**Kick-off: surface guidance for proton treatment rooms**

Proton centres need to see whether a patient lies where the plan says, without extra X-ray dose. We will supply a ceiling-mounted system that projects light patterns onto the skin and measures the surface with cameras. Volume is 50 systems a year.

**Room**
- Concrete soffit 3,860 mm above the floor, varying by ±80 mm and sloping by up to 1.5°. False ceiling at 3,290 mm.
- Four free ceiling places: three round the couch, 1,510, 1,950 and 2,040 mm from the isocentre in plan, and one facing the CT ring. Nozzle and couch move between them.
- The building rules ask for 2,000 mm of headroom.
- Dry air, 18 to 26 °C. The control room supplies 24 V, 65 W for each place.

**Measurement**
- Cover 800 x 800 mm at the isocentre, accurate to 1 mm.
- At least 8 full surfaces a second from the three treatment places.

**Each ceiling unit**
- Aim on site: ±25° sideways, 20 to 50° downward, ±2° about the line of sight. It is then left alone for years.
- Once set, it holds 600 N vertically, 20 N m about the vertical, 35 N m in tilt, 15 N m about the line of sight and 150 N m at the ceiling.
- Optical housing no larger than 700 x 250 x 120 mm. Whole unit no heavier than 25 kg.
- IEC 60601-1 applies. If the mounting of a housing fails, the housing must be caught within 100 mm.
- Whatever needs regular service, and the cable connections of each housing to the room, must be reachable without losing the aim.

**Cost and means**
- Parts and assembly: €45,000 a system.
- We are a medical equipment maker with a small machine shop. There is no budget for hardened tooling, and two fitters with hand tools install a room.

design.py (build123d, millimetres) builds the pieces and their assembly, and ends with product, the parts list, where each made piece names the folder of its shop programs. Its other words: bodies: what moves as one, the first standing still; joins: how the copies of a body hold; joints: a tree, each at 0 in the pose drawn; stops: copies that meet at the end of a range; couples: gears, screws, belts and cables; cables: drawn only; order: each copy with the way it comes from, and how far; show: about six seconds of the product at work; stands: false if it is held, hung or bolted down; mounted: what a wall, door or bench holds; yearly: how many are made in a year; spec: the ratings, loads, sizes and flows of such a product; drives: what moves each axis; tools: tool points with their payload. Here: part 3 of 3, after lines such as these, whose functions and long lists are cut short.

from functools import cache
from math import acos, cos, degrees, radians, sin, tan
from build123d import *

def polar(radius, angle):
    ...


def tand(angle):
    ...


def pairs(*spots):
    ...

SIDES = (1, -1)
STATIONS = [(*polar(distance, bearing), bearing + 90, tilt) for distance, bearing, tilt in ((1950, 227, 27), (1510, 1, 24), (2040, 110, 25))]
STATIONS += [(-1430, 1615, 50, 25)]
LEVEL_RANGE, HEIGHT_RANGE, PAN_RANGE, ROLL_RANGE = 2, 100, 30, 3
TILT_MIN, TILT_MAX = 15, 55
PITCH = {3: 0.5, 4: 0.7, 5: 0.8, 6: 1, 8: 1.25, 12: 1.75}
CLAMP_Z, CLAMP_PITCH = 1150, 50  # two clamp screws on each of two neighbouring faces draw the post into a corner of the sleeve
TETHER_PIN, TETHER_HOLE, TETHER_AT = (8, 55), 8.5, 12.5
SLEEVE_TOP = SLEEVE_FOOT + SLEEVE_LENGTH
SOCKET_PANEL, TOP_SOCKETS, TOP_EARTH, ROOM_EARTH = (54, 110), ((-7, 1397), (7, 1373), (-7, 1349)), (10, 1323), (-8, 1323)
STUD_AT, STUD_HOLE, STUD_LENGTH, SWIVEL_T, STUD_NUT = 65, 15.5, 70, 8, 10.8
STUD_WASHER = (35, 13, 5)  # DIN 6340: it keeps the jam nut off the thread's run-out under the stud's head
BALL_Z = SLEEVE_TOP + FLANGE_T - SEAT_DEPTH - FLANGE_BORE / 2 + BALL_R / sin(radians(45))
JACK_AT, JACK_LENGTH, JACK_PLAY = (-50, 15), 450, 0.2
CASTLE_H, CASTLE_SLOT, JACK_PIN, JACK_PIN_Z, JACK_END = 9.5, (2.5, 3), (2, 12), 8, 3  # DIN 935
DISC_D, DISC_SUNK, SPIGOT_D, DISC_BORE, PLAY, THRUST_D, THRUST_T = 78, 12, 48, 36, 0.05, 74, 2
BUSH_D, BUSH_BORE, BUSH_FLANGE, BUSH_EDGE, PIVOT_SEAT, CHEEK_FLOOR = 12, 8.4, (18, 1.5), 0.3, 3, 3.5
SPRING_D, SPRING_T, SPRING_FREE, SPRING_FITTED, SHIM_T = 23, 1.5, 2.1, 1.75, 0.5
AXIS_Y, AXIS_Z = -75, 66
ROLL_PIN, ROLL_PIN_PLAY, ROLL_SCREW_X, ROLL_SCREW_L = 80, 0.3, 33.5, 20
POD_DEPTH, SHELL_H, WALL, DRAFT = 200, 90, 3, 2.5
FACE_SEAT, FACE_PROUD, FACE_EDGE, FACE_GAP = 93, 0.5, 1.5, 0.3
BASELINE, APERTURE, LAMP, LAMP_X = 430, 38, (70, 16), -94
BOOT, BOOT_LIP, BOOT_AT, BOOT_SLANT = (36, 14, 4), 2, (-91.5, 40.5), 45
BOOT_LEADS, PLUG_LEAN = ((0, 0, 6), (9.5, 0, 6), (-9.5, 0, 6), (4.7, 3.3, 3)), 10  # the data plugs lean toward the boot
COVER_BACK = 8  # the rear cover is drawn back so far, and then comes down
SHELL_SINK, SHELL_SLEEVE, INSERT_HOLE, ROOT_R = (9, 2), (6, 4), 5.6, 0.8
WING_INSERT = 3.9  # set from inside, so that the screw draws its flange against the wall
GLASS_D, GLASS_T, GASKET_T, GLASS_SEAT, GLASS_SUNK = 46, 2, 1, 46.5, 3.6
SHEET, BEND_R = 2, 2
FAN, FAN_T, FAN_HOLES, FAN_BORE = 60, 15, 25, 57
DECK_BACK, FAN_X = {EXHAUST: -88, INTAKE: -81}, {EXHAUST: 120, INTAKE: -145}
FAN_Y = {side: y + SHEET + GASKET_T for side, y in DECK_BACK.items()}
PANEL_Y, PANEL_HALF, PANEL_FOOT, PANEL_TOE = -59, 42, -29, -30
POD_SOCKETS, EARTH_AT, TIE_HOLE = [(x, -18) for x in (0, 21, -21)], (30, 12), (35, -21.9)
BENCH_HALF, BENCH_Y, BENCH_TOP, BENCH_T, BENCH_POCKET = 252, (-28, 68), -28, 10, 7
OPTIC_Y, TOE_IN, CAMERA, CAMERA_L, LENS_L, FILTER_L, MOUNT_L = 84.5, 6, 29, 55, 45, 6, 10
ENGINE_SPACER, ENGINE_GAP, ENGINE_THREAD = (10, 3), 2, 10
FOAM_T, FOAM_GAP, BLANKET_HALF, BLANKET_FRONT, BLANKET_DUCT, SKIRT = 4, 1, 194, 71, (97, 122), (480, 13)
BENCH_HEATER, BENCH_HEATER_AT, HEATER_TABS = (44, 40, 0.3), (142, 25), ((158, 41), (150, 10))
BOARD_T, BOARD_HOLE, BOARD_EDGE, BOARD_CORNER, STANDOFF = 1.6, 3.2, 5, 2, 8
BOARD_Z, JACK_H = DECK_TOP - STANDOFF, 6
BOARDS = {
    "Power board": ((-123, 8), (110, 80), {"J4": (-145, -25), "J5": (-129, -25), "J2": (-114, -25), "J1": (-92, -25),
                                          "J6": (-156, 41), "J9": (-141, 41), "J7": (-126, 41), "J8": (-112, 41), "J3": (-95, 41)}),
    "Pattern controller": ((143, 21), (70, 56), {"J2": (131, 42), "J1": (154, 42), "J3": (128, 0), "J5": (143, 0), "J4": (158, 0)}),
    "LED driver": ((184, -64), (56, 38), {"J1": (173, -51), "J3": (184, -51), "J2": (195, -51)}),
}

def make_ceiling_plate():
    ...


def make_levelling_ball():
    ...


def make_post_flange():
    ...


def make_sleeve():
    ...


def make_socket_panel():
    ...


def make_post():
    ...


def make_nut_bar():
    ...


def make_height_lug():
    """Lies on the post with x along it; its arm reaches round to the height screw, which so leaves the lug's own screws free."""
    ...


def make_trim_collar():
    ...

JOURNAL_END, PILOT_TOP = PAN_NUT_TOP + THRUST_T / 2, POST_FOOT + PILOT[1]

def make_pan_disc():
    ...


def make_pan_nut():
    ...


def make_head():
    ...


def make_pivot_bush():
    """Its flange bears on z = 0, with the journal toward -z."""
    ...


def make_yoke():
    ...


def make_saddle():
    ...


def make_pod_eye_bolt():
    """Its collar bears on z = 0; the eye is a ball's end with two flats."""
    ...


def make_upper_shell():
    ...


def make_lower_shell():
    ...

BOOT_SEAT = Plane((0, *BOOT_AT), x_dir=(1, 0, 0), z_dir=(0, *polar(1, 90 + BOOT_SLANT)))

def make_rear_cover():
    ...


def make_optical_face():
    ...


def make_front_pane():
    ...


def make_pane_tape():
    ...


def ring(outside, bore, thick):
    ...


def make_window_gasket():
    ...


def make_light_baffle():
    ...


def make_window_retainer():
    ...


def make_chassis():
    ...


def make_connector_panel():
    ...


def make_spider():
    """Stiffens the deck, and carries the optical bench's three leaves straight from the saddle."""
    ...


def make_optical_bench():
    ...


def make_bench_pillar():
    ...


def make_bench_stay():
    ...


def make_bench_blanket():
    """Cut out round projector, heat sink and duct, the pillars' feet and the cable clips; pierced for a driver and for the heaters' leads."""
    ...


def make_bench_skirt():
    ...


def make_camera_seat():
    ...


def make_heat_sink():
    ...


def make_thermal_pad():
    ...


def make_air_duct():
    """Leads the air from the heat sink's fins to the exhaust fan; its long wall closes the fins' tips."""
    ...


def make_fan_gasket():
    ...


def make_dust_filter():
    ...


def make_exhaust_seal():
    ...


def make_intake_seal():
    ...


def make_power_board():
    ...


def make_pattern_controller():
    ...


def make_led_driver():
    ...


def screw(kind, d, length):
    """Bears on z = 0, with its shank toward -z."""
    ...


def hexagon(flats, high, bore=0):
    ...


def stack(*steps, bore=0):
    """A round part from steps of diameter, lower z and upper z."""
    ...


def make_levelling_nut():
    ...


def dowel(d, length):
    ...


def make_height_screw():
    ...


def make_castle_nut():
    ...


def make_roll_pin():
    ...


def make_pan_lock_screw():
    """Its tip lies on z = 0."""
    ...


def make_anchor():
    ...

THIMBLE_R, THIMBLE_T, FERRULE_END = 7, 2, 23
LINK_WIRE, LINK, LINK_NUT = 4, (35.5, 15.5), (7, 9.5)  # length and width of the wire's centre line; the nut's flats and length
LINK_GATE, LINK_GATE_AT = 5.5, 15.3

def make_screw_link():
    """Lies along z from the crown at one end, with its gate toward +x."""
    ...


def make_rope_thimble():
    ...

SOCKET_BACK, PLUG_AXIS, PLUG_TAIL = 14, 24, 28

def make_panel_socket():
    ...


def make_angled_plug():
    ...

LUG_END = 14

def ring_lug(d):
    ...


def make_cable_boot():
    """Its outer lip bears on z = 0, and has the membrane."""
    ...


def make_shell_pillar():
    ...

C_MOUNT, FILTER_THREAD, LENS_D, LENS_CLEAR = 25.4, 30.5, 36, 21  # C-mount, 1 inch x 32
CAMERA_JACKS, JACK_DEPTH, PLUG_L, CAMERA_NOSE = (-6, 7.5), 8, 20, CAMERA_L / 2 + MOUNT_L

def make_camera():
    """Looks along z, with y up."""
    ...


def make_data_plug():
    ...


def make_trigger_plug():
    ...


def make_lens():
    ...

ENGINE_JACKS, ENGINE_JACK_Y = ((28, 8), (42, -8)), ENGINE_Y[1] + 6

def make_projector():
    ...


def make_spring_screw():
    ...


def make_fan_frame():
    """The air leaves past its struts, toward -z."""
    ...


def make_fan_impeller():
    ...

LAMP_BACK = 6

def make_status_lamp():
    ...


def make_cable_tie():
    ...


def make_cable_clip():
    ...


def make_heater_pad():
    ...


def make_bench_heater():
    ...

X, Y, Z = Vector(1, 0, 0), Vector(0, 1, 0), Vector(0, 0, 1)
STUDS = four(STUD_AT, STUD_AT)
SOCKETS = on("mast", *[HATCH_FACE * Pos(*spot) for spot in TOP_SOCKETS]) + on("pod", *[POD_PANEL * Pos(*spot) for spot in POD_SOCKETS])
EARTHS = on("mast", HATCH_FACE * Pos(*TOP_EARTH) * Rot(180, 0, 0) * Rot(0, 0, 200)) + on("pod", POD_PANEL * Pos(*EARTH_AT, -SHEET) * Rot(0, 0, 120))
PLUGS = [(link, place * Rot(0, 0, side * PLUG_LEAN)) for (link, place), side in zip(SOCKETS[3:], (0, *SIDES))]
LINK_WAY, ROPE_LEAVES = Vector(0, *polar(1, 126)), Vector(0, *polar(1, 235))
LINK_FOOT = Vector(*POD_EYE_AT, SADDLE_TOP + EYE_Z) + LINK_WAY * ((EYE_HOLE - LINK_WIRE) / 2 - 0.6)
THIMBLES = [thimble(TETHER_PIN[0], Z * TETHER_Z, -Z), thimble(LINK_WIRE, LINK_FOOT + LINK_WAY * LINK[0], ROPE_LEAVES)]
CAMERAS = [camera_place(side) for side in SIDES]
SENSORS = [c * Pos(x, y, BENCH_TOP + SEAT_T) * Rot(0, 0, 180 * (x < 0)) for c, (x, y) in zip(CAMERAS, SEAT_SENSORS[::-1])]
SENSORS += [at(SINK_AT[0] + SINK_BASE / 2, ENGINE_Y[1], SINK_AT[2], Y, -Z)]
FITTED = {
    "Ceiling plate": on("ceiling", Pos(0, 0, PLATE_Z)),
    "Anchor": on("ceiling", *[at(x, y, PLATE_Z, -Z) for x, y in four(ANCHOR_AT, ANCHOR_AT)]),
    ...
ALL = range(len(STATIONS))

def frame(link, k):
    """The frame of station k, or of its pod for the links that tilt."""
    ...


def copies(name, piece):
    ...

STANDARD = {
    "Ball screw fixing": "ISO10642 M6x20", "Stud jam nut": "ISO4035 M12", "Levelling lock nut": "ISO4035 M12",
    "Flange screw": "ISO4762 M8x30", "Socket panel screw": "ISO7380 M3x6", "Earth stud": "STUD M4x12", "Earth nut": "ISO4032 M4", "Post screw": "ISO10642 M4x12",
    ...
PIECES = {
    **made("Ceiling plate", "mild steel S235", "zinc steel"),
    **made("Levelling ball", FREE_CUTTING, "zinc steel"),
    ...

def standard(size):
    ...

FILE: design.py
def bought(name):
    return copies(name, standard(STANDARD[name]))


# ---------------------------------------------------------------- bodies, joints and joins

def named(k, name, *which):
    """The copies of a piece in station k: all of them, or those picked."""
    count = len(FITTED[name])
    return [f"{name}-{k * count + i + 1}" for i in which or range(count)]


def one(k, name, which=0):
    return named(k, name, which)[0]


def body(link, k):
    return link if link == "ceiling" else f"{link} {k + 1}"


def point(link, k, spot):
    return [round(v, 3) for v in (frame(link, k) * Pos(*spot)).position]


def heading(link, k, way):
    place = frame(link, k)
    return [round(v, 6) for v in ((place * Pos(*way)).position - place.position).normalized()]


def bodies():
    found = {"ceiling": []}
    for k in ALL:
        for name, places in FITTED.items():
            for (link, _), copy in zip(places, named(k, name)):
                found.setdefault(body(link, k), []).append(copy)
    return found


NUT_BACK, ROLL_SCREW_BACK = 900, 760  # degrees by which the locks are slackened before a setting
NUT_OFF, ROLL_SCREW_OFF = 14 * 360, 19 * 360
LEVELLERS, LOCK_NUTS, TRIMS = [f"levelling nut {c}" for c in "ABCD"], [f"levelling lock nut {c}" for c in "ABCD"], ["roll screw R", "roll screw L"]
HEIGHT_LEAD = PITCH[8] / 360  # mm a degree of the height screw


def joints(k):
    def joint(name, kind, parent, link, spot, way, **more):
        return {"name": body(name, k), "type": kind, "on": body(parent, k), "moves": body(link, k), "at": point(link, k, spot), "axis": heading(link, k, way), **more}

    # The ball is no pan axis: its turn is only the play of the studs in the flange.
    tilt = STATIONS[k][3]
    return [
        joint("level", "ball", "ceiling", "mast", (0, 0, BALL_Z), Z, range={"tilt": [-LEVEL_RANGE, LEVEL_RANGE], "lean": [-LEVEL_RANGE, LEVEL_RANGE], "turn": [-1, 1]},
              after={body(n, k): NUT_BACK for n in LOCK_NUTS + LEVELLERS}, holds_by=[one(k, "Levelling nut"), one(k, "Post flange")]),
        joint("height screw", "hinge", "mast", "height screw", (*JACK_AT, SLEEVE_TOP), -Z, range=[-HEIGHT_RANGE / HEIGHT_LEAD, HEIGHT_RANGE / HEIGHT_LEAD]),
        joint("height", "slide", "mast", "post", (0, 0, CLAMP_Z), Z, range=[-HEIGHT_RANGE, HEIGHT_RANGE], holds_by=[one(k, "Clamp washer"), one(k, "Sleeve")]),
        joint("pan", "hinge", "post", "head", (0, 0, -DISC_SUNK), Z, range=[-PAN_RANGE, PAN_RANGE], holds_by=[one(k, "Pan lock screw"), one(k, "Pan disc")]),
        joint("tilt", "hinge", "head", "yoke", (0, AXIS_Y, AXIS_Z), -X, range=[TILT_MIN - tilt, TILT_MAX - tilt], holds_by=[one(k, "Lock washer"), one(k, "Head")]),
        joint("roll", "hinge", "yoke", "pod", (0, 0, AXIS_Z), Y, range=[-ROLL_RANGE, ROLL_RANGE], after={body(n, k): ROLL_SCREW_BACK for n in TRIMS},
              holds_by=[one(k, "Roll trim screw"), one(k, "Saddle")]),
        *[joint(n, "screw", "ceiling", n, (x, y, SLEEVE_TOP - SWIVEL_T), -Z, pitch=PITCH[12], range=[0, NUT_OFF], comes_out=True, after={body(lock, k): NUT_OFF})
          for n, lock, (x, y) in zip(LEVELLERS, LOCK_NUTS, STUDS)],
        *[joint(n, "screw", "ceiling", n, (x, y, SLEEVE_TOP - SWIVEL_T - STUD_NUT), -Z, pitch=PITCH[12], range=[0, NUT_OFF], comes_out=True) for n, (x, y) in zip(LOCK_NUTS, STUDS)],
        *[joint(n, "screw", "yoke", n, (side * ROLL_SCREW_X, 0, AXIS_Z), Z, pitch=PITCH[6], range=[0, ROLL_SCREW_OFF], comes_out=True) for n, side in zip(TRIMS, SIDES)],
        *[joint(n, "hinge", "pod", n, (FAN_X[side], FAN_Y[side] + FAN_T / 2, 0), side * Y) for n, side in zip(("exhaust fan", "intake fan"), SIDES)],
    ]


def stops(k):
    tilt = STATIONS[k][3]
    ends = (("height", (-HEIGHT_RANGE, HEIGHT_RANGE), one(k, "Height lug"), "Sleeve"), ("pan", (-PAN_RANGE, PAN_RANGE), one(k, "Pan stop pin"), "Head"),
            ("tilt", (TILT_MIN - tilt, TILT_MAX - tilt), one(k, "Lock screw"), "Head"), ("roll", (-ROLL_RANGE, ROLL_RANGE), one(k, "Saddle"), "Yoke"))
    return [{"joint": body(name, k), "at": value, "between": [copy, one(k, other)]} for name, values, copy, other in ends for value in values]


def joins(k):
    def each(name, base, how, *which):
        return [[copy, one(k, base), how] for copy in named(k, name, *which)]

    def paired(name, base, how):
        return [[a, b, how] for a, b in zip(named(k, name), named(k, base))]

    return [
        *each("Earth stud", "Socket panel", "press", 0, 2), *each("Earth stud", "Connector panel", "press", 1),
        *each("Trim collar", "Post", "clamp"), *each("Saddle dowel", "Saddle", "press"), *each("Clinch nut M6", "Connector panel", "press"),
        *each("Clinch nut M3", "Chassis", "press"), *each("Board standoff", "Chassis", "press"),
        *each("Duct insert", "Air duct", "press"), *each("Exhaust seal", "Chassis", "glue"), *each("Intake seal", "Chassis", "glue"), *each("Dust filter", "Rear cover", "press"),
        *each("Bench dowel", "Optical bench", "press"), *paired("Heater pad", "Camera", "glue"), *paired("Data plug", "Camera", "snap"),
        *paired("Trigger plug", "Camera", "snap"), *each("Pane tape", "Optical face", "glue"), *each("Front pane", "Pane tape", "glue"),
        *each("Status lamp", "Optical face", "glue"), *each("Pan stop pin", "Pan disc", "press"), *each("Roll pivot clip", "Roll pivot bolt", "snap"),
        *each("Rope thimble", "Screw link", "linked", 1), *each("Screw link", "Pod eye bolt", "linked"),
        *each("Castle nut pin", "Height screw", "press"), *each("Pillar nut", "Bench stay", "press", *range(8, 12)),
        *[[copy, one(k, "Bench pillar", i // 4), "press"] for i, copy in enumerate(named(k, "Pillar nut", *range(8)))],
        *each("Bench heater", "Optical bench", "glue"), *each("Bench blanket", "Optical bench", "glue"), *each("Bench skirt", "Optical bench", "glue"),
        *paired("Light baffle", "Window retainer", "glue"), *each("Shell insert", "Lower shell", "press"), *each("Wing insert", "Upper shell", "press"),
        *each("Cable boot", "Rear cover", "snap"), *each("Cable clip", "Optical bench", "glue"), *each("Cable tie", "Connector panel", "tie"),
    ]


# ---------------------------------------------------------------- order of assembly

def order(k):
    def put(name, *which, way=None, travel=30):
        """Copies that come along their own axis go in together where those axes agree."""
        steps = {}
        for i in which or range(len(FITTED[name])):
            link, place = FITTED[name][i]
            along = way or (place * Pos(0, 0, 1)).position - place.position
            steps.setdefault(tuple(round(v, 5) for v in heading(link, k, along)), []).append(one(k, name, i))
        return [{"put": names, "from": list(along), "travel": travel} for along, names in steps.items()]

    def base(name, which=0):
        return [{"put": [one(k, name, which)]}]

    def group(name, *steps):
        return [{"group": body(name, k), "steps": sum(steps, [])}]

    def fit(name, link, way, travel):
        return [{"put": ["@" + body(name, k)], "from": heading(link, k, way), "travel": travel}]

    def along(name, link, *moves):
        return [{"put": name, "path": [[round(v * length, 4) for v in heading(link, k, way)] for way, length in moves]}]

    def one_by_one(name, *which, **how):
        return sum((put(name, i, **how) for i in which), [])

    def rope_end(i):
        return [{"put": [one(k, "Rope thimble", i)], "in_place": "threaded"}]

    cameras = [group(f"camera unit {'RL'[i]}", base("Camera seat", i), put("Camera", i, way=Z), put("Camera screw", *range(3 * i, 3 * i + 3)), put("Lens", i), put("Band-pass filter", i),
                     put("Heater pad", i), put("Data plug", i), put("Trigger plug", i)) + fit(f"camera unit {'RL'[i]}", "pod", Z, 40) for i in (0, 1)]
    light = group("projector unit", base("Projector"), put("Thermal pad", travel=10), put("Heat sink", way=X, travel=20), put("Spring screw", travel=50))
    bench = group("optics", base("Optical bench"), put("Bench dowel"), put("Bench heater"), put("Bench blanket"), put("Bench skirt"), *cameras, put("Seat screw", travel=50),
                  put("Projector spacer"), light, fit("projector unit", "pod", Z, 40), put("Projector screw"), put("Thermistor"), put("Thermistor screw"), put("Cable clip"))
    leaves = [group(f"leaf unit {c}", base(name, i), put("Pillar nut", *range(4 * n, 4 * n + 4), travel=8)) + fit(f"leaf unit {c}", "pod", -Z, 80)
              for n, (c, name, i) in enumerate((("R", "Bench pillar", 0), ("L", "Bench pillar", 1), ("M", "Bench stay", 0)))]
    panel = group("connectors", base("Connector panel"), put("Clinch nut M6", travel=8), put("Earth stud", 1, way=Y), put("Earth lug", 1), put("Earth nut", 1))
    sockets = along([one(k, "Power socket", 1), *named(k, "Data socket", 2, 3)], "pod", (Y, 17), (-Z, 40)) + put("Socket nut", 3, 4, 5)
    # With the link's nut run back, the eye goes in through the gate and round to the crown.
    hook = {"turn": {"at": point("pod", k, LINK_FOOT + LINK_WAY * (LINK[1] / 2)), "axis": heading("pod", k, X.cross(LINK_WAY)), "angle": 90},
            "aside": {one(k, "Screw link nut"): [round(v * (LINK_GATE + LINK_NUT[1]) / 2, 4) for v in heading("pod", k, LINK_WAY)]}}
    eye = group("eye unit", [{"put": [one(k, "Screw link"), one(k, "Screw link nut")]}],
                [along(named(k, "Pod eye bolt"), "pod", (LINK_WAY, LINK_GATE_AT - LINK[1] / 2), (X, 20))[0] | hook])
    saddle = group("saddle unit", base("Saddle"), put("Saddle dowel", way=-Z))
    fans = [group(f"fan unit {'RL'[i]}", [{"put": [one(k, "Fan frame", i), one(k, "Fan impeller", i)]}]) + fit(f"fan unit {'RL'[i]}", "pod", -Z, 80) for i in (0, 1)]
    duct = group("duct unit", base("Air duct"), put("Duct insert"))
    face = group("face unit", base("Optical face"), put("Window gasket", 0, 1, 2), put("Window"), put("Window gasket", 3, 4, 5), put("Window retainer"), put("Retainer screw"),
                 put("Light baffle"), put("Status lamp"), put("Pane tape"), put("Front pane"))
    lower = group("lower half", base("Lower shell"), put("Shell insert"), put("Shell pillar"))
    upper = group("upper half", base("Upper shell"), put("Wing insert"))
    # The pod is built on its back. All leads are plugged into the boards in plain sight, with the optics lying beside the chassis; only then are these set on their pillars.
    pod = group("pod unit", base("Chassis"), put("Clinch nut M3"), put("Board standoff", way=Z),
                put("Spider", way=-Z, travel=80), *leaves, put("Pillar screw"), saddle, fit("saddle unit", "pod", Z, 20),
                panel, fit("connectors", "pod", -Z, 80), put("Saddle screw"), eye, fit("eye unit", "pod", Z, 40), put("Eye washer"), put("Eye nut"), sockets,
                *[put(name, travel=80) for name in BOARDS], put("Board screw"),
                put("Fan gasket", way=-Z, travel=80), *fans, duct, fit("duct unit", "pod", -Z, 80), put("Fan screw"), put("Fan nut", travel=10),
                bench, fit("optics", "pod", -Z, 90), put("Bench screw"),
                [{"put": named(k, "Cable tie"), "in_place": "tied"}], put("Exhaust seal"), put("Intake seal"),
                face, fit("face unit", "pod", Y, 40), put("Face screw"),
                lower, fit("lower half", "pod", -Z, 100), upper, along(["@" + body("upper half", k)], "pod", (Z, 10), (LINK_WAY, 120)), put("Shell sleeve"), put("Shell screw"),
                put("Yoke", travel=50), put("Roll pivot bolt", travel=100), put("Roll pivot clip", way=Z, travel=40), put("Roll trim screw", travel=60))
    cover = group("cover unit", base("Rear cover"), put("Dust filter", way=Y), put("Cable boot", way=BOOT_SEAT.y_dir))
    # The cover comes up from below and is then pushed home, so it comes off again while the pod hangs and keeps its aim.
    # The split boot is closed round the leads as the cover nears its place, and slides out of its notch again as the cover is drawn back.
    cover += along(["@" + body("cover unit", k)], "pod", (-Y, COVER_BACK), (-Z, 110))
    plate = group("plate unit", base("Ceiling plate"), put("Levelling ball", way=-Z), put("Ball screw fixing"), put("Levelling stud", travel=80), put("Stud washer", travel=80), put("Stud jam nut", travel=80))
    hatch = group("hatch unit", base("Socket panel"), put("Earth stud", 0, 2, way=Y), put("Earth nut", 2), put("Power socket", 0, way=Y), put("Data socket", 0, 1, way=Y),
                  put("Socket nut", 0, 1, 2), put("Earth lug", 0), put("Earth nut", 0))
    disc = group("disc unit", base("Pan disc"), put("Pan stop pin"))
    post = group("post unit", base("Post"), put("Nut bar", way=Z, travel=100), put("Post screw"), put("Tether pin", travel=70), rope_end(0),
                 disc, fit("disc unit", "post", -Z, 20), put("Disc screw"),
                 put("Thrust washer", 0, way=-Z), put("Head", way=-Z, travel=40), put("Thrust washer", 1, way=-Z, travel=50), put("Pan nut", way=-Z, travel=50),
                 put("Pan nut set screw", travel=60), put("Pan lock screw"))
    jack = group("height screw unit", base("Height screw"), one_by_one("Height screw nut", 1, 0, way=Z, travel=50), put("Height screw washer", 1, way=Z, travel=40),
                 put("Height lug", way=-Z, travel=200), one_by_one("Height screw nut", 2, 3))
    # Sleeve and post are put together on the bench. The finished and tested leads, tied into one loom with its coil, are let down the post before it goes in:
    # their angled plugs pass the disc's bore one after the other, and their sockets are drawn out through the hatch.
    mast = group("mast unit", base("Sleeve"), put("Post flange"), put("Flange screw", travel=40), post, fit("post unit", "post", -Z, 220), put("Clamp washer"), put("Height clamp screw"),
                 jack, along(["@" + body("height screw unit", k)], "mast", (-Z, 30), (-X, 40)), put("Lug screw"), put("Height screw washer", 0), put("Castle nut"), put("Castle nut pin"),
                 hatch, fit("hatch unit", "mast", -Y, 30), put("Socket panel screw"))
    collars = [put("Trim collar", i, way=Y * side, travel=50) for i, side in enumerate(SIDES)]
    return sum((plate, fit("plate unit", "ceiling", -Z, 50), put("Anchor", travel=100), mast, fit("mast unit", "mast", -Z, 80),
                put("Levelling nut", travel=50), put("Levelling lock nut"), *collars, put("Collar screw", travel=60),
                pod, fit("pod unit", "pod", Y, 160), put("Spring shim"), one_by_one("Tilt spring", 0, 1), put("Pivot bush"), put("Tilt pivot bolt"), put("Lock washer"), put("Lock screw"),
                rope_end(1), put("Angled power plug", travel=50), put("Angled data plug", travel=50), cover, put("Wing screw")), [])

# ---------------------------------------------------------------- cables
# Rails of one pod:
#   24 V 2.5 A  from the control room's medical supply: socket on the sleeve, post cable, pod's socket, power board J1 (4 A fuse); LED driver by J2, heaters 2 x 0.42 A
#   12 V 1.5 A  step-down converter on the power board: pattern controller by J3 (and from it cameras and projector logic), fans, lamp
#   3.3 V       a regulator on the power board and one on the pattern controller
#   LED 2 A     LED driver J2 to the projector, flashed for each pattern by the pattern controller (J5 to the driver's J3)
# Power board: intake fan J4, exhaust fan J5, the two heaters (in parallel) and the thermistor of each side J6 and J7, the heat sink's thermistor J8, status lamp J9.
# The intake fan runs a little faster than the exhaust fan, so that the seams leak outward.
# The RS-485 line in the power cable reaches both controllers (J1, and on by J3): trigger, state, pattern choice and calibration data.
# Pattern controller: projector J2, cameras J3 and J4. Two sockets on a board are alike only where their leads may change places.
# Each camera has a 5 Gbit/s link of its own to the workstation: 100 frames a second take 4.2 Gbit/s. Three patterns take 30 ms, and three pods in turn give 11 surfaces a second.
# The pod's earth wire ends on the socket panel, whose outer stud takes the room's earth lead.
# The safety lanyard comes with both ends swaged, and hangs straight down the post. The pod comes with a screw link on its eye, which takes the lanyard's thimble and is shut from above in the open fork.
# At any height and aim the pod falls 60 at most, and is caught with 1.8 kN. The post itself hangs on its clamps, on the height screw and on the ends of their slots.
# The room's emergency stop and the beam interlock relays belong to the control room's cabinet.

def bent(link, d, *corners, ease=3.15):
    """Points and headings along straight runs, joined by bends whose radius is ease diameters."""
    corners = [Vector(c) for c in corners]
    ways = [(b - a).normalized() for a, b in zip(corners, corners[1:])]
    way_points = [(corners[0], ways[0])]
    for corner, before, after in zip(corners[1:], ways, ways[1:]):
        lead = ease * d * tand(before.get_angle(after) / 2)
        way_points += [(corner - before * lead, before), (corner + after * lead, after)]
    way_points.append((corners[-1], ways[-1]))
    return [(link, p, w) for i, (p, w) in enumerate(way_points) if i == 0 or (p - way_points[i - 1][0]).length > 0.3]


COIL_TOP, COIL_R, COIL_PITCH, COIL_TURNS = 1040, 17, 75, 5
COIL_FOOT = COIL_TOP - COIL_PITCH * COIL_TURNS
POST_EASE, BOOT_RUN, ROPE_LANE = 4.3, 12, 15  # bends of the post's leads, in diameters; their straight run out of the boot; the lanyard's place in the disc's bore


def service_coil(phase):
    """Slack for the height range, laid in the post."""
    def spot(t):
        swell = min(1, t, COIL_TURNS - t)
        turns = t - 0.5 + (1 - swell) ** 2 / (2 if t < 1 else -2)
        return Vector(*polar(10 + (COIL_R - 10) * sin(radians(90 * swell)) ** 2, phase + 360 * turns), COIL_TOP - COIL_PITCH * t)
    return [("post", spot(i / 6), spot(i / 6 + 0.001) - spot(i / 6 - 0.001)) for i in range(6 * COIL_TURNS + 1)]


def down_the_post(top, phase):
    """From the sleeve past the nut bars and the tether pin, and through the coil."""
    beside = polar(13, phase)
    return [*top, ("post", (*beside, CLAMP_Z + 2 * CLAMP_PITCH), -Z), ("post", (*beside, CLAMP_Z - CLAMP_PITCH), -Z), *service_coil(phase), ("post", (*polar(10, phase), COIL_FOOT / 2), -Z)]


def harness(k):
    def jack(board, name):
        return Vector(*BOARDS[board][2][name], BOARD_Z - BOARD_T - JACK_H)

    def level(spot, z):
        return Vector(spot.X, spot.Y, z)

    def tip(place, *spot):
        return (place * Pos(*spot)).position

    def top_socket(i):
        back = tip(SOCKETS[i][1], 0, 0, -SOCKET_BACK)
        knee = back + Y * (26 if i else 35)
        return bent("mast", 6, back, knee, knee - Z * 26, ease=POST_EASE)

    def from_pod(spot):
        return tip(frame("post", k).inverse() * frame("pod", k), *spot)

    def from_bore(d, knee, spot, ease):
        """Plumb through the pan disc's bore, and round the knee toward a spot on the pod."""
        knee = from_pod(knee)
        return bent("post", d, level(knee, PILOT_TOP + 60), knee, from_pod(spot), ease=ease)[:3]

    def into_pod(top, phase, lead, *corners):
        """Down the post and straight through the boot, to the pod's connector panel."""
        x, y, d = BOOT_LEADS[lead]
        mouth = tip(BOOT_SEAT.location, x, y, WALL - 1)
        out = (mouth - corners[0]).normalized()
        return down_the_post(top, phase) + from_bore(d, mouth + out * BOOT_RUN, mouth, POST_EASE) + bent("pod", d, mouth, *corners, ease=POST_EASE)

    def to_plug(i):
        """The corner where a plug's axis meets the boot's, and the plug's tail."""
        place = PLUGS[i][1]
        rise = BOOT_AT[1] - (PANEL_Y - PLUG_AXIS - BOOT_AT[0]) / tand(BOOT_SLANT) - POD_SOCKETS[i][1]
        return tip(place, 0, rise / cos(radians(PLUG_LEAN * (i > 0))), PLUG_AXIS), tip(place, 0, PLUG_TAIL, PLUG_AXIS)

    power, pattern, driver = ({name: jack(board, name) for name in BOARDS[board][2]} for board in BOARDS)
    data, trigger = ([(tip(c, 0, -CAMERA_L / 2 - PLUG_L - 14, z), tip(c, 0, -CAMERA_L / 2 - PLUG_L, z)) for c in CAMERAS] for z in CAMERA_JACKS)
    heater = [tip(c, -side * (CAMERA - 3) / 2, 0, CAMERA / 2 + 1) for c, side in zip(CAMERAS, SIDES)]
    feed, onward = ([Vector(x, y, BENCH_TOP + BENCH_HEATER[2]) for x, y in pairs(tab)] for tab in HEATER_TABS)
    sensor, loom = [tip(s, LUG_END, 0, 2) for s in SENSORS], BENCH_TOP + FOAM_T + 2.2
    inlet, *links = (tip(place, 0, 0, -SOCKET_BACK) for _, place in SOCKETS[3:])
    earth = [(link, tip(place, LUG_END, 0, SHEET + 2), tip(place, 1, 0, 0) - tip(place, 0, 0, 0)) for link, place in EARTHS]
    control, led = (Vector(x, ENGINE_JACK_Y, z) for x, z in ENGINE_JACKS)
    exhaust, intake = (Vector(FAN_X[side] + side * FAN / 2, FAN_Y[side] + FAN_T / 2, -18) for side in SIDES)
    lamp = Vector(LAMP_X, FACE_SEAT - LAMP_BACK, 0)
    rope = [tip(place, 0, 0, FERRULE_END) for place in THIMBLES]
    slack = (from_pod(rope[1]).Y - ROPE_LANE) / (from_pod(rope[1]) - from_pod(rope[1] + ROPE_LEAVES)).Y
    lanyard = [("post", rope[0], -Z), ("post", (0, 0, COIL_FOOT), -Z), ("post", (0, ROPE_LANE, COIL_FOOT / 2), -Z),
               *from_bore(3, rope[1] + ROPE_LEAVES * slack, rope[1], 3.5), ("pod", rope[1], -ROPE_LEAVES)]

    def data_lead(i, *corners):
        """From a camera's plug round to the back of its socket."""
        x = links[i].X + SIDES[i] * 26
        return 4, "green rubber", bent("pod", 4, *data[i][::-1], *corners, (x, -18, links[i].Z), links[i] + Y * 27, links[i])

    def lead(d, finish, start, z, *corners):
        """Leaves its plug or tab plumb, and runs on at the height z."""
        return d, finish, bent("pod", d, start, level(start, z), *[(*c, z) if isinstance(c, tuple) and len(c) == 2 else c for c in corners])

    runs = [
        (6, "black rubber", into_pod(top_socket(0), 126, 0, *to_plug(0))),  # 24 V and RS-485
        (6, "black rubber", into_pod(top_socket(1), -40, 1, *to_plug(1))),  # Cat 6A, right camera
        (6, "black rubber", into_pod(top_socket(2), -140, 2, *to_plug(2))),  # Cat 6A, left camera
        (3, "green rubber", into_pod([earth[0], ("mast", (-6, -16, TOP_EARTH[1] - 15), -Z)], -90, 3,
                                     tip(BOOT_SEAT.location, *BOOT_LEADS[3][:2], -10), earth[1][1] + earth[1][2] * 10, earth[1][1])),  # earth
        (3, "stainless steel", lanyard),
        lead(4, "red rubber", power["J1"], 8, (inlet.X, inlet.Y + 13), inlet + Y * 13, inlet),
        data_lead(0, level(data[0][0], -35), (links[0].X + 26, -52, -35)),
        data_lead(1, (-180, -54, CAMERA_JACKS[0]), (links[1].X - 26, -50, links[1].Z)),
        lead(3, "red rubber", power["J2"], -8, (power["J2"].X, -46), (power["J2"].X, -46, -38), level(driver["J1"], -38), driver["J1"]),
        lead(2, "black rubber", power["J5"], -6, (power["J5"].X, -45.5), (power["J5"].X, -45.5, -33), (exhaust.X + 8, -45.5, -33), (exhaust.X + 8, -45.5, exhaust.Z), exhaust + X * 8, exhaust),
        lead(2, "black rubber", power["J4"], intake.Z, (intake.X - 8, -52), intake - X * 8, intake),
        lead(4, "grey rubber", power["J3"], loom, (power["J3"].X, 67), (pattern["J1"].X, 67), level(pattern["J1"], loom), pattern["J1"]),
        lead(2, "red rubber", power["J7"] + X * 2, loom + 1, (power["J7"].X + 2, 70), (feed[0].X, 70), level(feed[0], loom + 1), feed[0]),
        (2, "red rubber", bent("pod", 2, power["J6"] - X * 2, feed[1])),
        *[lead(2, "red rubber", tab, pad.Z, (side * 190, pad.Y), pad) for tab, pad, side in zip(onward, heater, SIDES)],
        lead(1.5, "white rubber", power["J7"] - X * 2, loom, (power["J7"].X - 2, 62), (140, 62), (140, sensor[0].Y, sensor[0].Z), sensor[0]),
        lead(1.5, "white rubber", power["J6"] + X * 2, sensor[1].Z, (power["J6"].X + 2, sensor[1].Y), sensor[1]),
        lead(1.5, "white rubber", power["J8"], loom, (power["J8"].X, sensor[2].Y), level(sensor[2], loom), sensor[2]),
        lead(2, "black rubber", power["J9"], 0, lamp - Y * 24, lamp),
        lead(4, "grey rubber", pattern["J2"], control.Z, (85, 78), (control.X, 78), control),
        lead(3, "blue rubber", driver["J2"], led.Z, (driver["J2"].X, -20), (88, 75), (led.X, 75), led),
        lead(2, "grey rubber", pattern["J5"], 10, level(driver["J3"], 10), driver["J3"]),
        lead(3, "black rubber", pattern["J4"], CAMERA_JACKS[1], (205, -30), (205, trigger[0][0].Y), *trigger[0]),
        lead(3, "black rubber", pattern["J3"], -12, (165, -30), (165, -56), (165, -56, -39.5), (-205, -56, -39.5), (-205, -56, CAMERA_JACKS[1]), *trigger[1]),
    ]
    return [{"d": d, "finish": finish, "through": [[body(link, k), point(link, k, p), heading(link, k, w)] for link, p, w in way]} for d, finish, way in runs]


def aimed(height, pan, tilt, roll, fans):
    move = {}
    for k in ALL:
        move |= {body("height screw", k): height / HEIGHT_LEAD, body("pan", k): pan * (-1) ** k, body("tilt", k): tilt, body("roll", k): roll, body("exhaust fan", k): fans, body("intake fan", k): fans}
    return move


def slackened(share):
    return {body(name, k): back * share for k in ALL for names, back in ((LOCK_NUTS + LEVELLERS, NUT_BACK), (TRIMS, ROLL_SCREW_BACK)) for name in names}


def plumbed(angle):
    return {f"{body('level', k)}.{way}": angle for k in ALL for way in ("tilt", "lean")}


if __name__ == "__main__":
    assembly = Compound(children=[
        *copies("Ceiling plate", make_ceiling_plate()),  # Ceiling plate
        *copies("Anchor", make_anchor()),  # Anchor
        *copies("Levelling ball", make_levelling_ball()),  # Levelling ball
        *bought("Ball screw fixing"),  # Ball screw fixing
        *copies("Levelling stud", screw("ISO10642", 12, STUD_LENGTH)),  # Levelling stud
        *copies("Stud washer", ring(*STUD_WASHER)),  # Stud washer
        *bought("Stud jam nut"),  # Stud jam nut
        *copies("Tether pin", dowel(*TETHER_PIN)),  # Tether pin
        *copies("Rope thimble", make_rope_thimble()),  # Rope thimble
        *copies("Levelling nut", make_levelling_nut()),  # Levelling nut
        *bought("Levelling lock nut"),  # Levelling lock nut
        *copies("Post flange", make_post_flange()),  # Post flange
        *copies("Sleeve", make_sleeve()),  # Sleeve
        *bought("Flange screw"),  # Flange screw
        *copies("Socket panel", make_socket_panel()),  # Socket panel
        *bought("Socket panel screw"),  # Socket panel screw
        *copies("Power socket", make_panel_socket()),  # Power socket
        *copies("Data socket", make_panel_socket()),  # Data socket
        *copies("Socket nut", hexagon(17, 3, 12)),  # Socket nut
        *bought("Earth stud"),  # Earth stud
        *copies("Earth lug", ring_lug(4)),  # Earth lug
        *bought("Earth nut"),  # Earth nut
        *copies("Post", make_post()),  # Post
        *copies("Nut bar", make_nut_bar()),  # Nut bar
        *bought("Post screw"),  # Post screw
        *bought("Clamp washer"),  # Clamp washer
        *bought("Height clamp screw"),  # Height clamp screw
        *copies("Height lug", make_height_lug()),  # Height lug
        *bought("Lug screw"),  # Lug screw
        *copies("Height screw", make_height_screw()),  # Height screw
        *copies("Castle nut", make_castle_nut()),  # Castle nut
        *copies("Castle nut pin", dowel(*JACK_PIN)),  # Castle nut pin
        *bought("Height screw washer"),  # Height screw washer
        *bought("Height screw nut"),  # Height screw nut
        *copies("Trim collar", make_trim_collar()),  # Trim collar
        *bought("Collar screw"),  # Collar screw
        *copies("Pan disc", make_pan_disc()),  # Pan disc
        *bought("Disc screw"),  # Disc screw
        *bought("Pan stop pin"),  # Pan stop pin
        *copies("Thrust washer", ring(THRUST_D - 0.2, SPIGOT_D + 0.2, THRUST_T)),  # Thrust washer
        *copies("Pan nut", make_pan_nut()),  # Pan nut
        *bought("Pan nut set screw"),  # Pan nut set screw
        *copies("Pan lock screw", make_pan_lock_screw()),  # Pan lock screw
        *bought("Lock washer"),  # Lock washer
        *bought("Lock screw"),  # Lock screw
        *copies("Head", make_head()),  # Head
        *copies("Yoke", make_yoke()),  # Yoke
        *copies("Pivot bush", make_pivot_bush()),  # Pivot bush
        *bought("Tilt pivot bolt"),  # Tilt pivot bolt
        *copies("Spring shim", ring(BUSH_FLANGE[0], BUSH_D + 0.1, SHIM_T)),  # Spring shim
        *copies("Tilt spring", ring(SPRING_D, BUSH_D + 0.2, SPRING_FITTED)),  # Tilt spring
        *copies("Roll pivot bolt", make_roll_pin()),  # Roll pivot bolt
        *bought("Roll pivot clip"),  # Roll pivot clip
        *bought("Roll trim screw"),  # Roll trim screw
        *copies("Saddle", make_saddle()),  # Saddle
        *bought("Saddle dowel"),  # Saddle dowel
        *bought("Saddle screw"),  # Saddle screw
        *copies("Pod eye bolt", make_pod_eye_bolt()),  # Pod eye bolt
        *copies("Screw link", make_screw_link()),  # Screw link
        *copies("Screw link nut", hexagon(*LINK_NUT, LINK_WIRE)),  # Screw link nut
        *bought("Eye washer"),  # Eye washer
        *bought("Eye nut"),  # Eye nut
        *copies("Chassis", make_chassis()),  # Chassis
        *bought("Clinch nut M6"),  # Clinch nut M6
        *bought("Clinch nut M3"),  # Clinch nut M3
        *bought("Board standoff"),  # Board standoff
        *bought("Board screw"),  # Board screw
        *copies("Power board", make_power_board()),  # Power board
        *copies("Pattern controller", make_pattern_controller()),  # Pattern controller
        *copies("LED driver", make_led_driver()),  # LED driver
        *copies("Connector panel", make_connector_panel()),  # Connector panel
        *copies("Angled power plug", make_angled_plug()),  # Angled power plug
        *copies("Angled data plug", make_angled_plug()),  # Angled data plug
        *copies("Cable tie", make_cable_tie()),  # Cable tie
        *copies("Cable clip", make_cable_clip()),  # Cable clip
        *copies("Fan gasket", make_fan_gasket()),  # Fan gasket
        *copies("Fan frame", make_fan_frame()),  # Fan frame
        *copies("Fan impeller", make_fan_impeller()),  # Fan impeller
        *bought("Fan screw"),  # Fan screw
        *bought("Duct insert"),  # Duct insert
        *bought("Fan nut"),  # Fan nut
        *copies("Air duct", make_air_duct()),  # Air duct
        *copies("Exhaust seal", make_exhaust_seal()),  # Exhaust seal
        *copies("Intake seal", make_intake_seal()),  # Intake seal
        *copies("Dust filter", make_dust_filter()),  # Dust filter
        *copies("Spider", make_spider()),  # Spider
        *copies("Optical bench", make_optical_bench()),  # Optical bench
        *copies("Bench pillar", make_bench_pillar()),  # Bench pillar
        *copies("Bench stay", make_bench_stay()),  # Bench stay
        *bought("Pillar nut"),  # Pillar nut
        *copies("Bench heater", make_bench_heater()),  # Bench heater
        *copies("Bench blanket", make_bench_blanket()),  # Bench blanket
        *copies("Bench skirt", make_bench_skirt()),  # Bench skirt
        *bought("Bench screw"),  # Bench screw
        *bought("Pillar screw"),  # Pillar screw
        *bought("Bench dowel"),  # Bench dowel
        *copies("Camera seat", make_camera_seat()),  # Camera seat
        *bought("Seat screw"),  # Seat screw
        *copies("Camera", make_camera()),  # Camera
        *bought("Camera screw"),  # Camera screw
        *copies("Lens", make_lens()),  # Lens
        *copies("Band-pass filter", stack((FILTER_THREAD, -3, 0), (33, 0, FILTER_L))),  # Band-pass filter
        *copies("Heater pad", make_heater_pad()),  # Heater pad
        *copies("Data plug", make_data_plug()),  # Data plug
        *copies("Trigger plug", make_trigger_plug()),  # Trigger plug
        *copies("Projector", make_projector()),  # Projector
        *copies("Projector spacer", ring(ENGINE_SPACER[0], 4.3, ENGINE_SPACER[1])),  # Projector spacer
        *bought("Projector screw"),  # Projector screw
        *copies("Thermal pad", make_thermal_pad()),  # Thermal pad
        *copies("Heat sink", make_heat_sink()),  # Heat sink
        *copies("Spring screw", make_spring_screw()),  # Spring screw
        *copies("Thermistor", ring_lug(3)),  # Thermistor
        *bought("Thermistor screw"),  # Thermistor screw
        *copies("Optical face", make_optical_face()),  # Optical face
        *copies("Pane tape", make_pane_tape()),  # Pane tape
        *copies("Front pane", make_front_pane()),  # Front pane
        *copies("Window gasket", make_window_gasket()),  # Window gasket
        *copies("Window", stack((GLASS_D, 0, GLASS_T))),  # Window
        *copies("Window retainer", make_window_retainer()),  # Window retainer
        *bought("Retainer screw"),  # Retainer screw
        *copies("Light baffle", make_light_baffle()),  # Light baffle
        *copies("Status lamp", make_status_lamp()),  # Status lamp
        *bought("Face screw"),  # Face screw
        *copies("Lower shell", make_lower_shell()),  # Lower shell
        *copies("Shell insert", stack((INSERT_HOLE, -8, 0), bore=4)),  # Shell insert
        *copies("Shell pillar", make_shell_pillar()),  # Shell pillar
        *copies("Upper shell", make_upper_shell()),  # Upper shell
        *copies("Shell sleeve", ring(SHELL_SLEEVE[0], 4.3, SHELL_SLEEVE[1])),  # Shell sleeve
        *bought("Shell screw"),  # Shell screw
        *copies("Cable boot", make_cable_boot()),  # Cable boot
        *copies("Wing insert", stack((INSERT_HOLE, -WING_INSERT, 0), (8, 0, 1), bore=4)),  # Wing insert
        *copies("Rear cover", make_rear_cover()),  # Rear cover
        *bought("Wing screw"),  # Wing screw
    ])

product = {
    "name": "Surface guided radiotherapy system: structured-light camera pods on ceiling posts",
    "yearly": 50,
    "pieces": PIECES,
    "bodies": bodies(),
    "joins": [join for k in ALL for join in joins(k)],
    "joints": [joint for k in ALL for joint in joints(k)],
    "couples": [{"follows": body("height", k), "drive": body("height screw", k), "ratio": HEIGHT_LEAD, "between": [one(k, "Height lug"), one(k, "Height screw")]} for k in ALL],
    "stops": [stop for k in ALL for stop in stops(k)],
    "drives": [{"joint": body(name, k), "by": [one(k, "Fan frame", i), one(k, "Fan impeller", i)], "rated": 0.002, "peak": 0.004, "speed": 21000}
               for k in ALL for i, name in enumerate(("exhaust fan", "intake fan"))],
    "cables": [cable for k in ALL for cable in harness(k)],
    "order": [step for k in ALL for step in order(k)],
    "show": [
        {"move": slackened(1) | aimed(100, 25, -8, 2, 0) | plumbed(1), "seconds": 1.6},
        {"move": aimed(100, -10, 14, -1, 0) | plumbed(-1), "seconds": 1.5},
        {"move": slackened(0) | aimed(0, 0, 0, 0, 0) | plumbed(0), "seconds": 1.4},
        {"light": True, "move": aimed(0, 0, 0, 0, 1080), "seconds": 1.5, "steady": True},
    ],
    "stands": False,
    "mounted": [copy for k in ALL for copy in named(k, "Ceiling plate") + named(k, "Anchor")],
    "tools": [{"on": one(k, "Optical face"), "at": point("pod", k, (0, POD_DEPTH / 2, 0)), "payload_kg": 0} for k in ALL],  # a pod carries nothing
    "spec": {
        "grams": 21000 * len(ALL),
        "volts": 24,
        "watts": 65 * len(ALL),  # rating; a pod draws 60 while it warms up, and 50 at work
        "hot": {copy: 45 for k in ALL for copy in named(k, "Heater pad") + named(k, "Bench heater")},
        "loads": [{"joint": body("height", 0), "newtons": 600},  # what the locks hold, alike in all stations
                  *[{"joint": body(name, 0), "newton_metres": moment} for name, moment in (("pan", 20), ("tilt", 35), ("roll", 15))],
                  {"on": one(0, "Head"), "newtons": 105, "way": [1, 0, 0]}],  # 150 N m at the levelling joint
    },
}
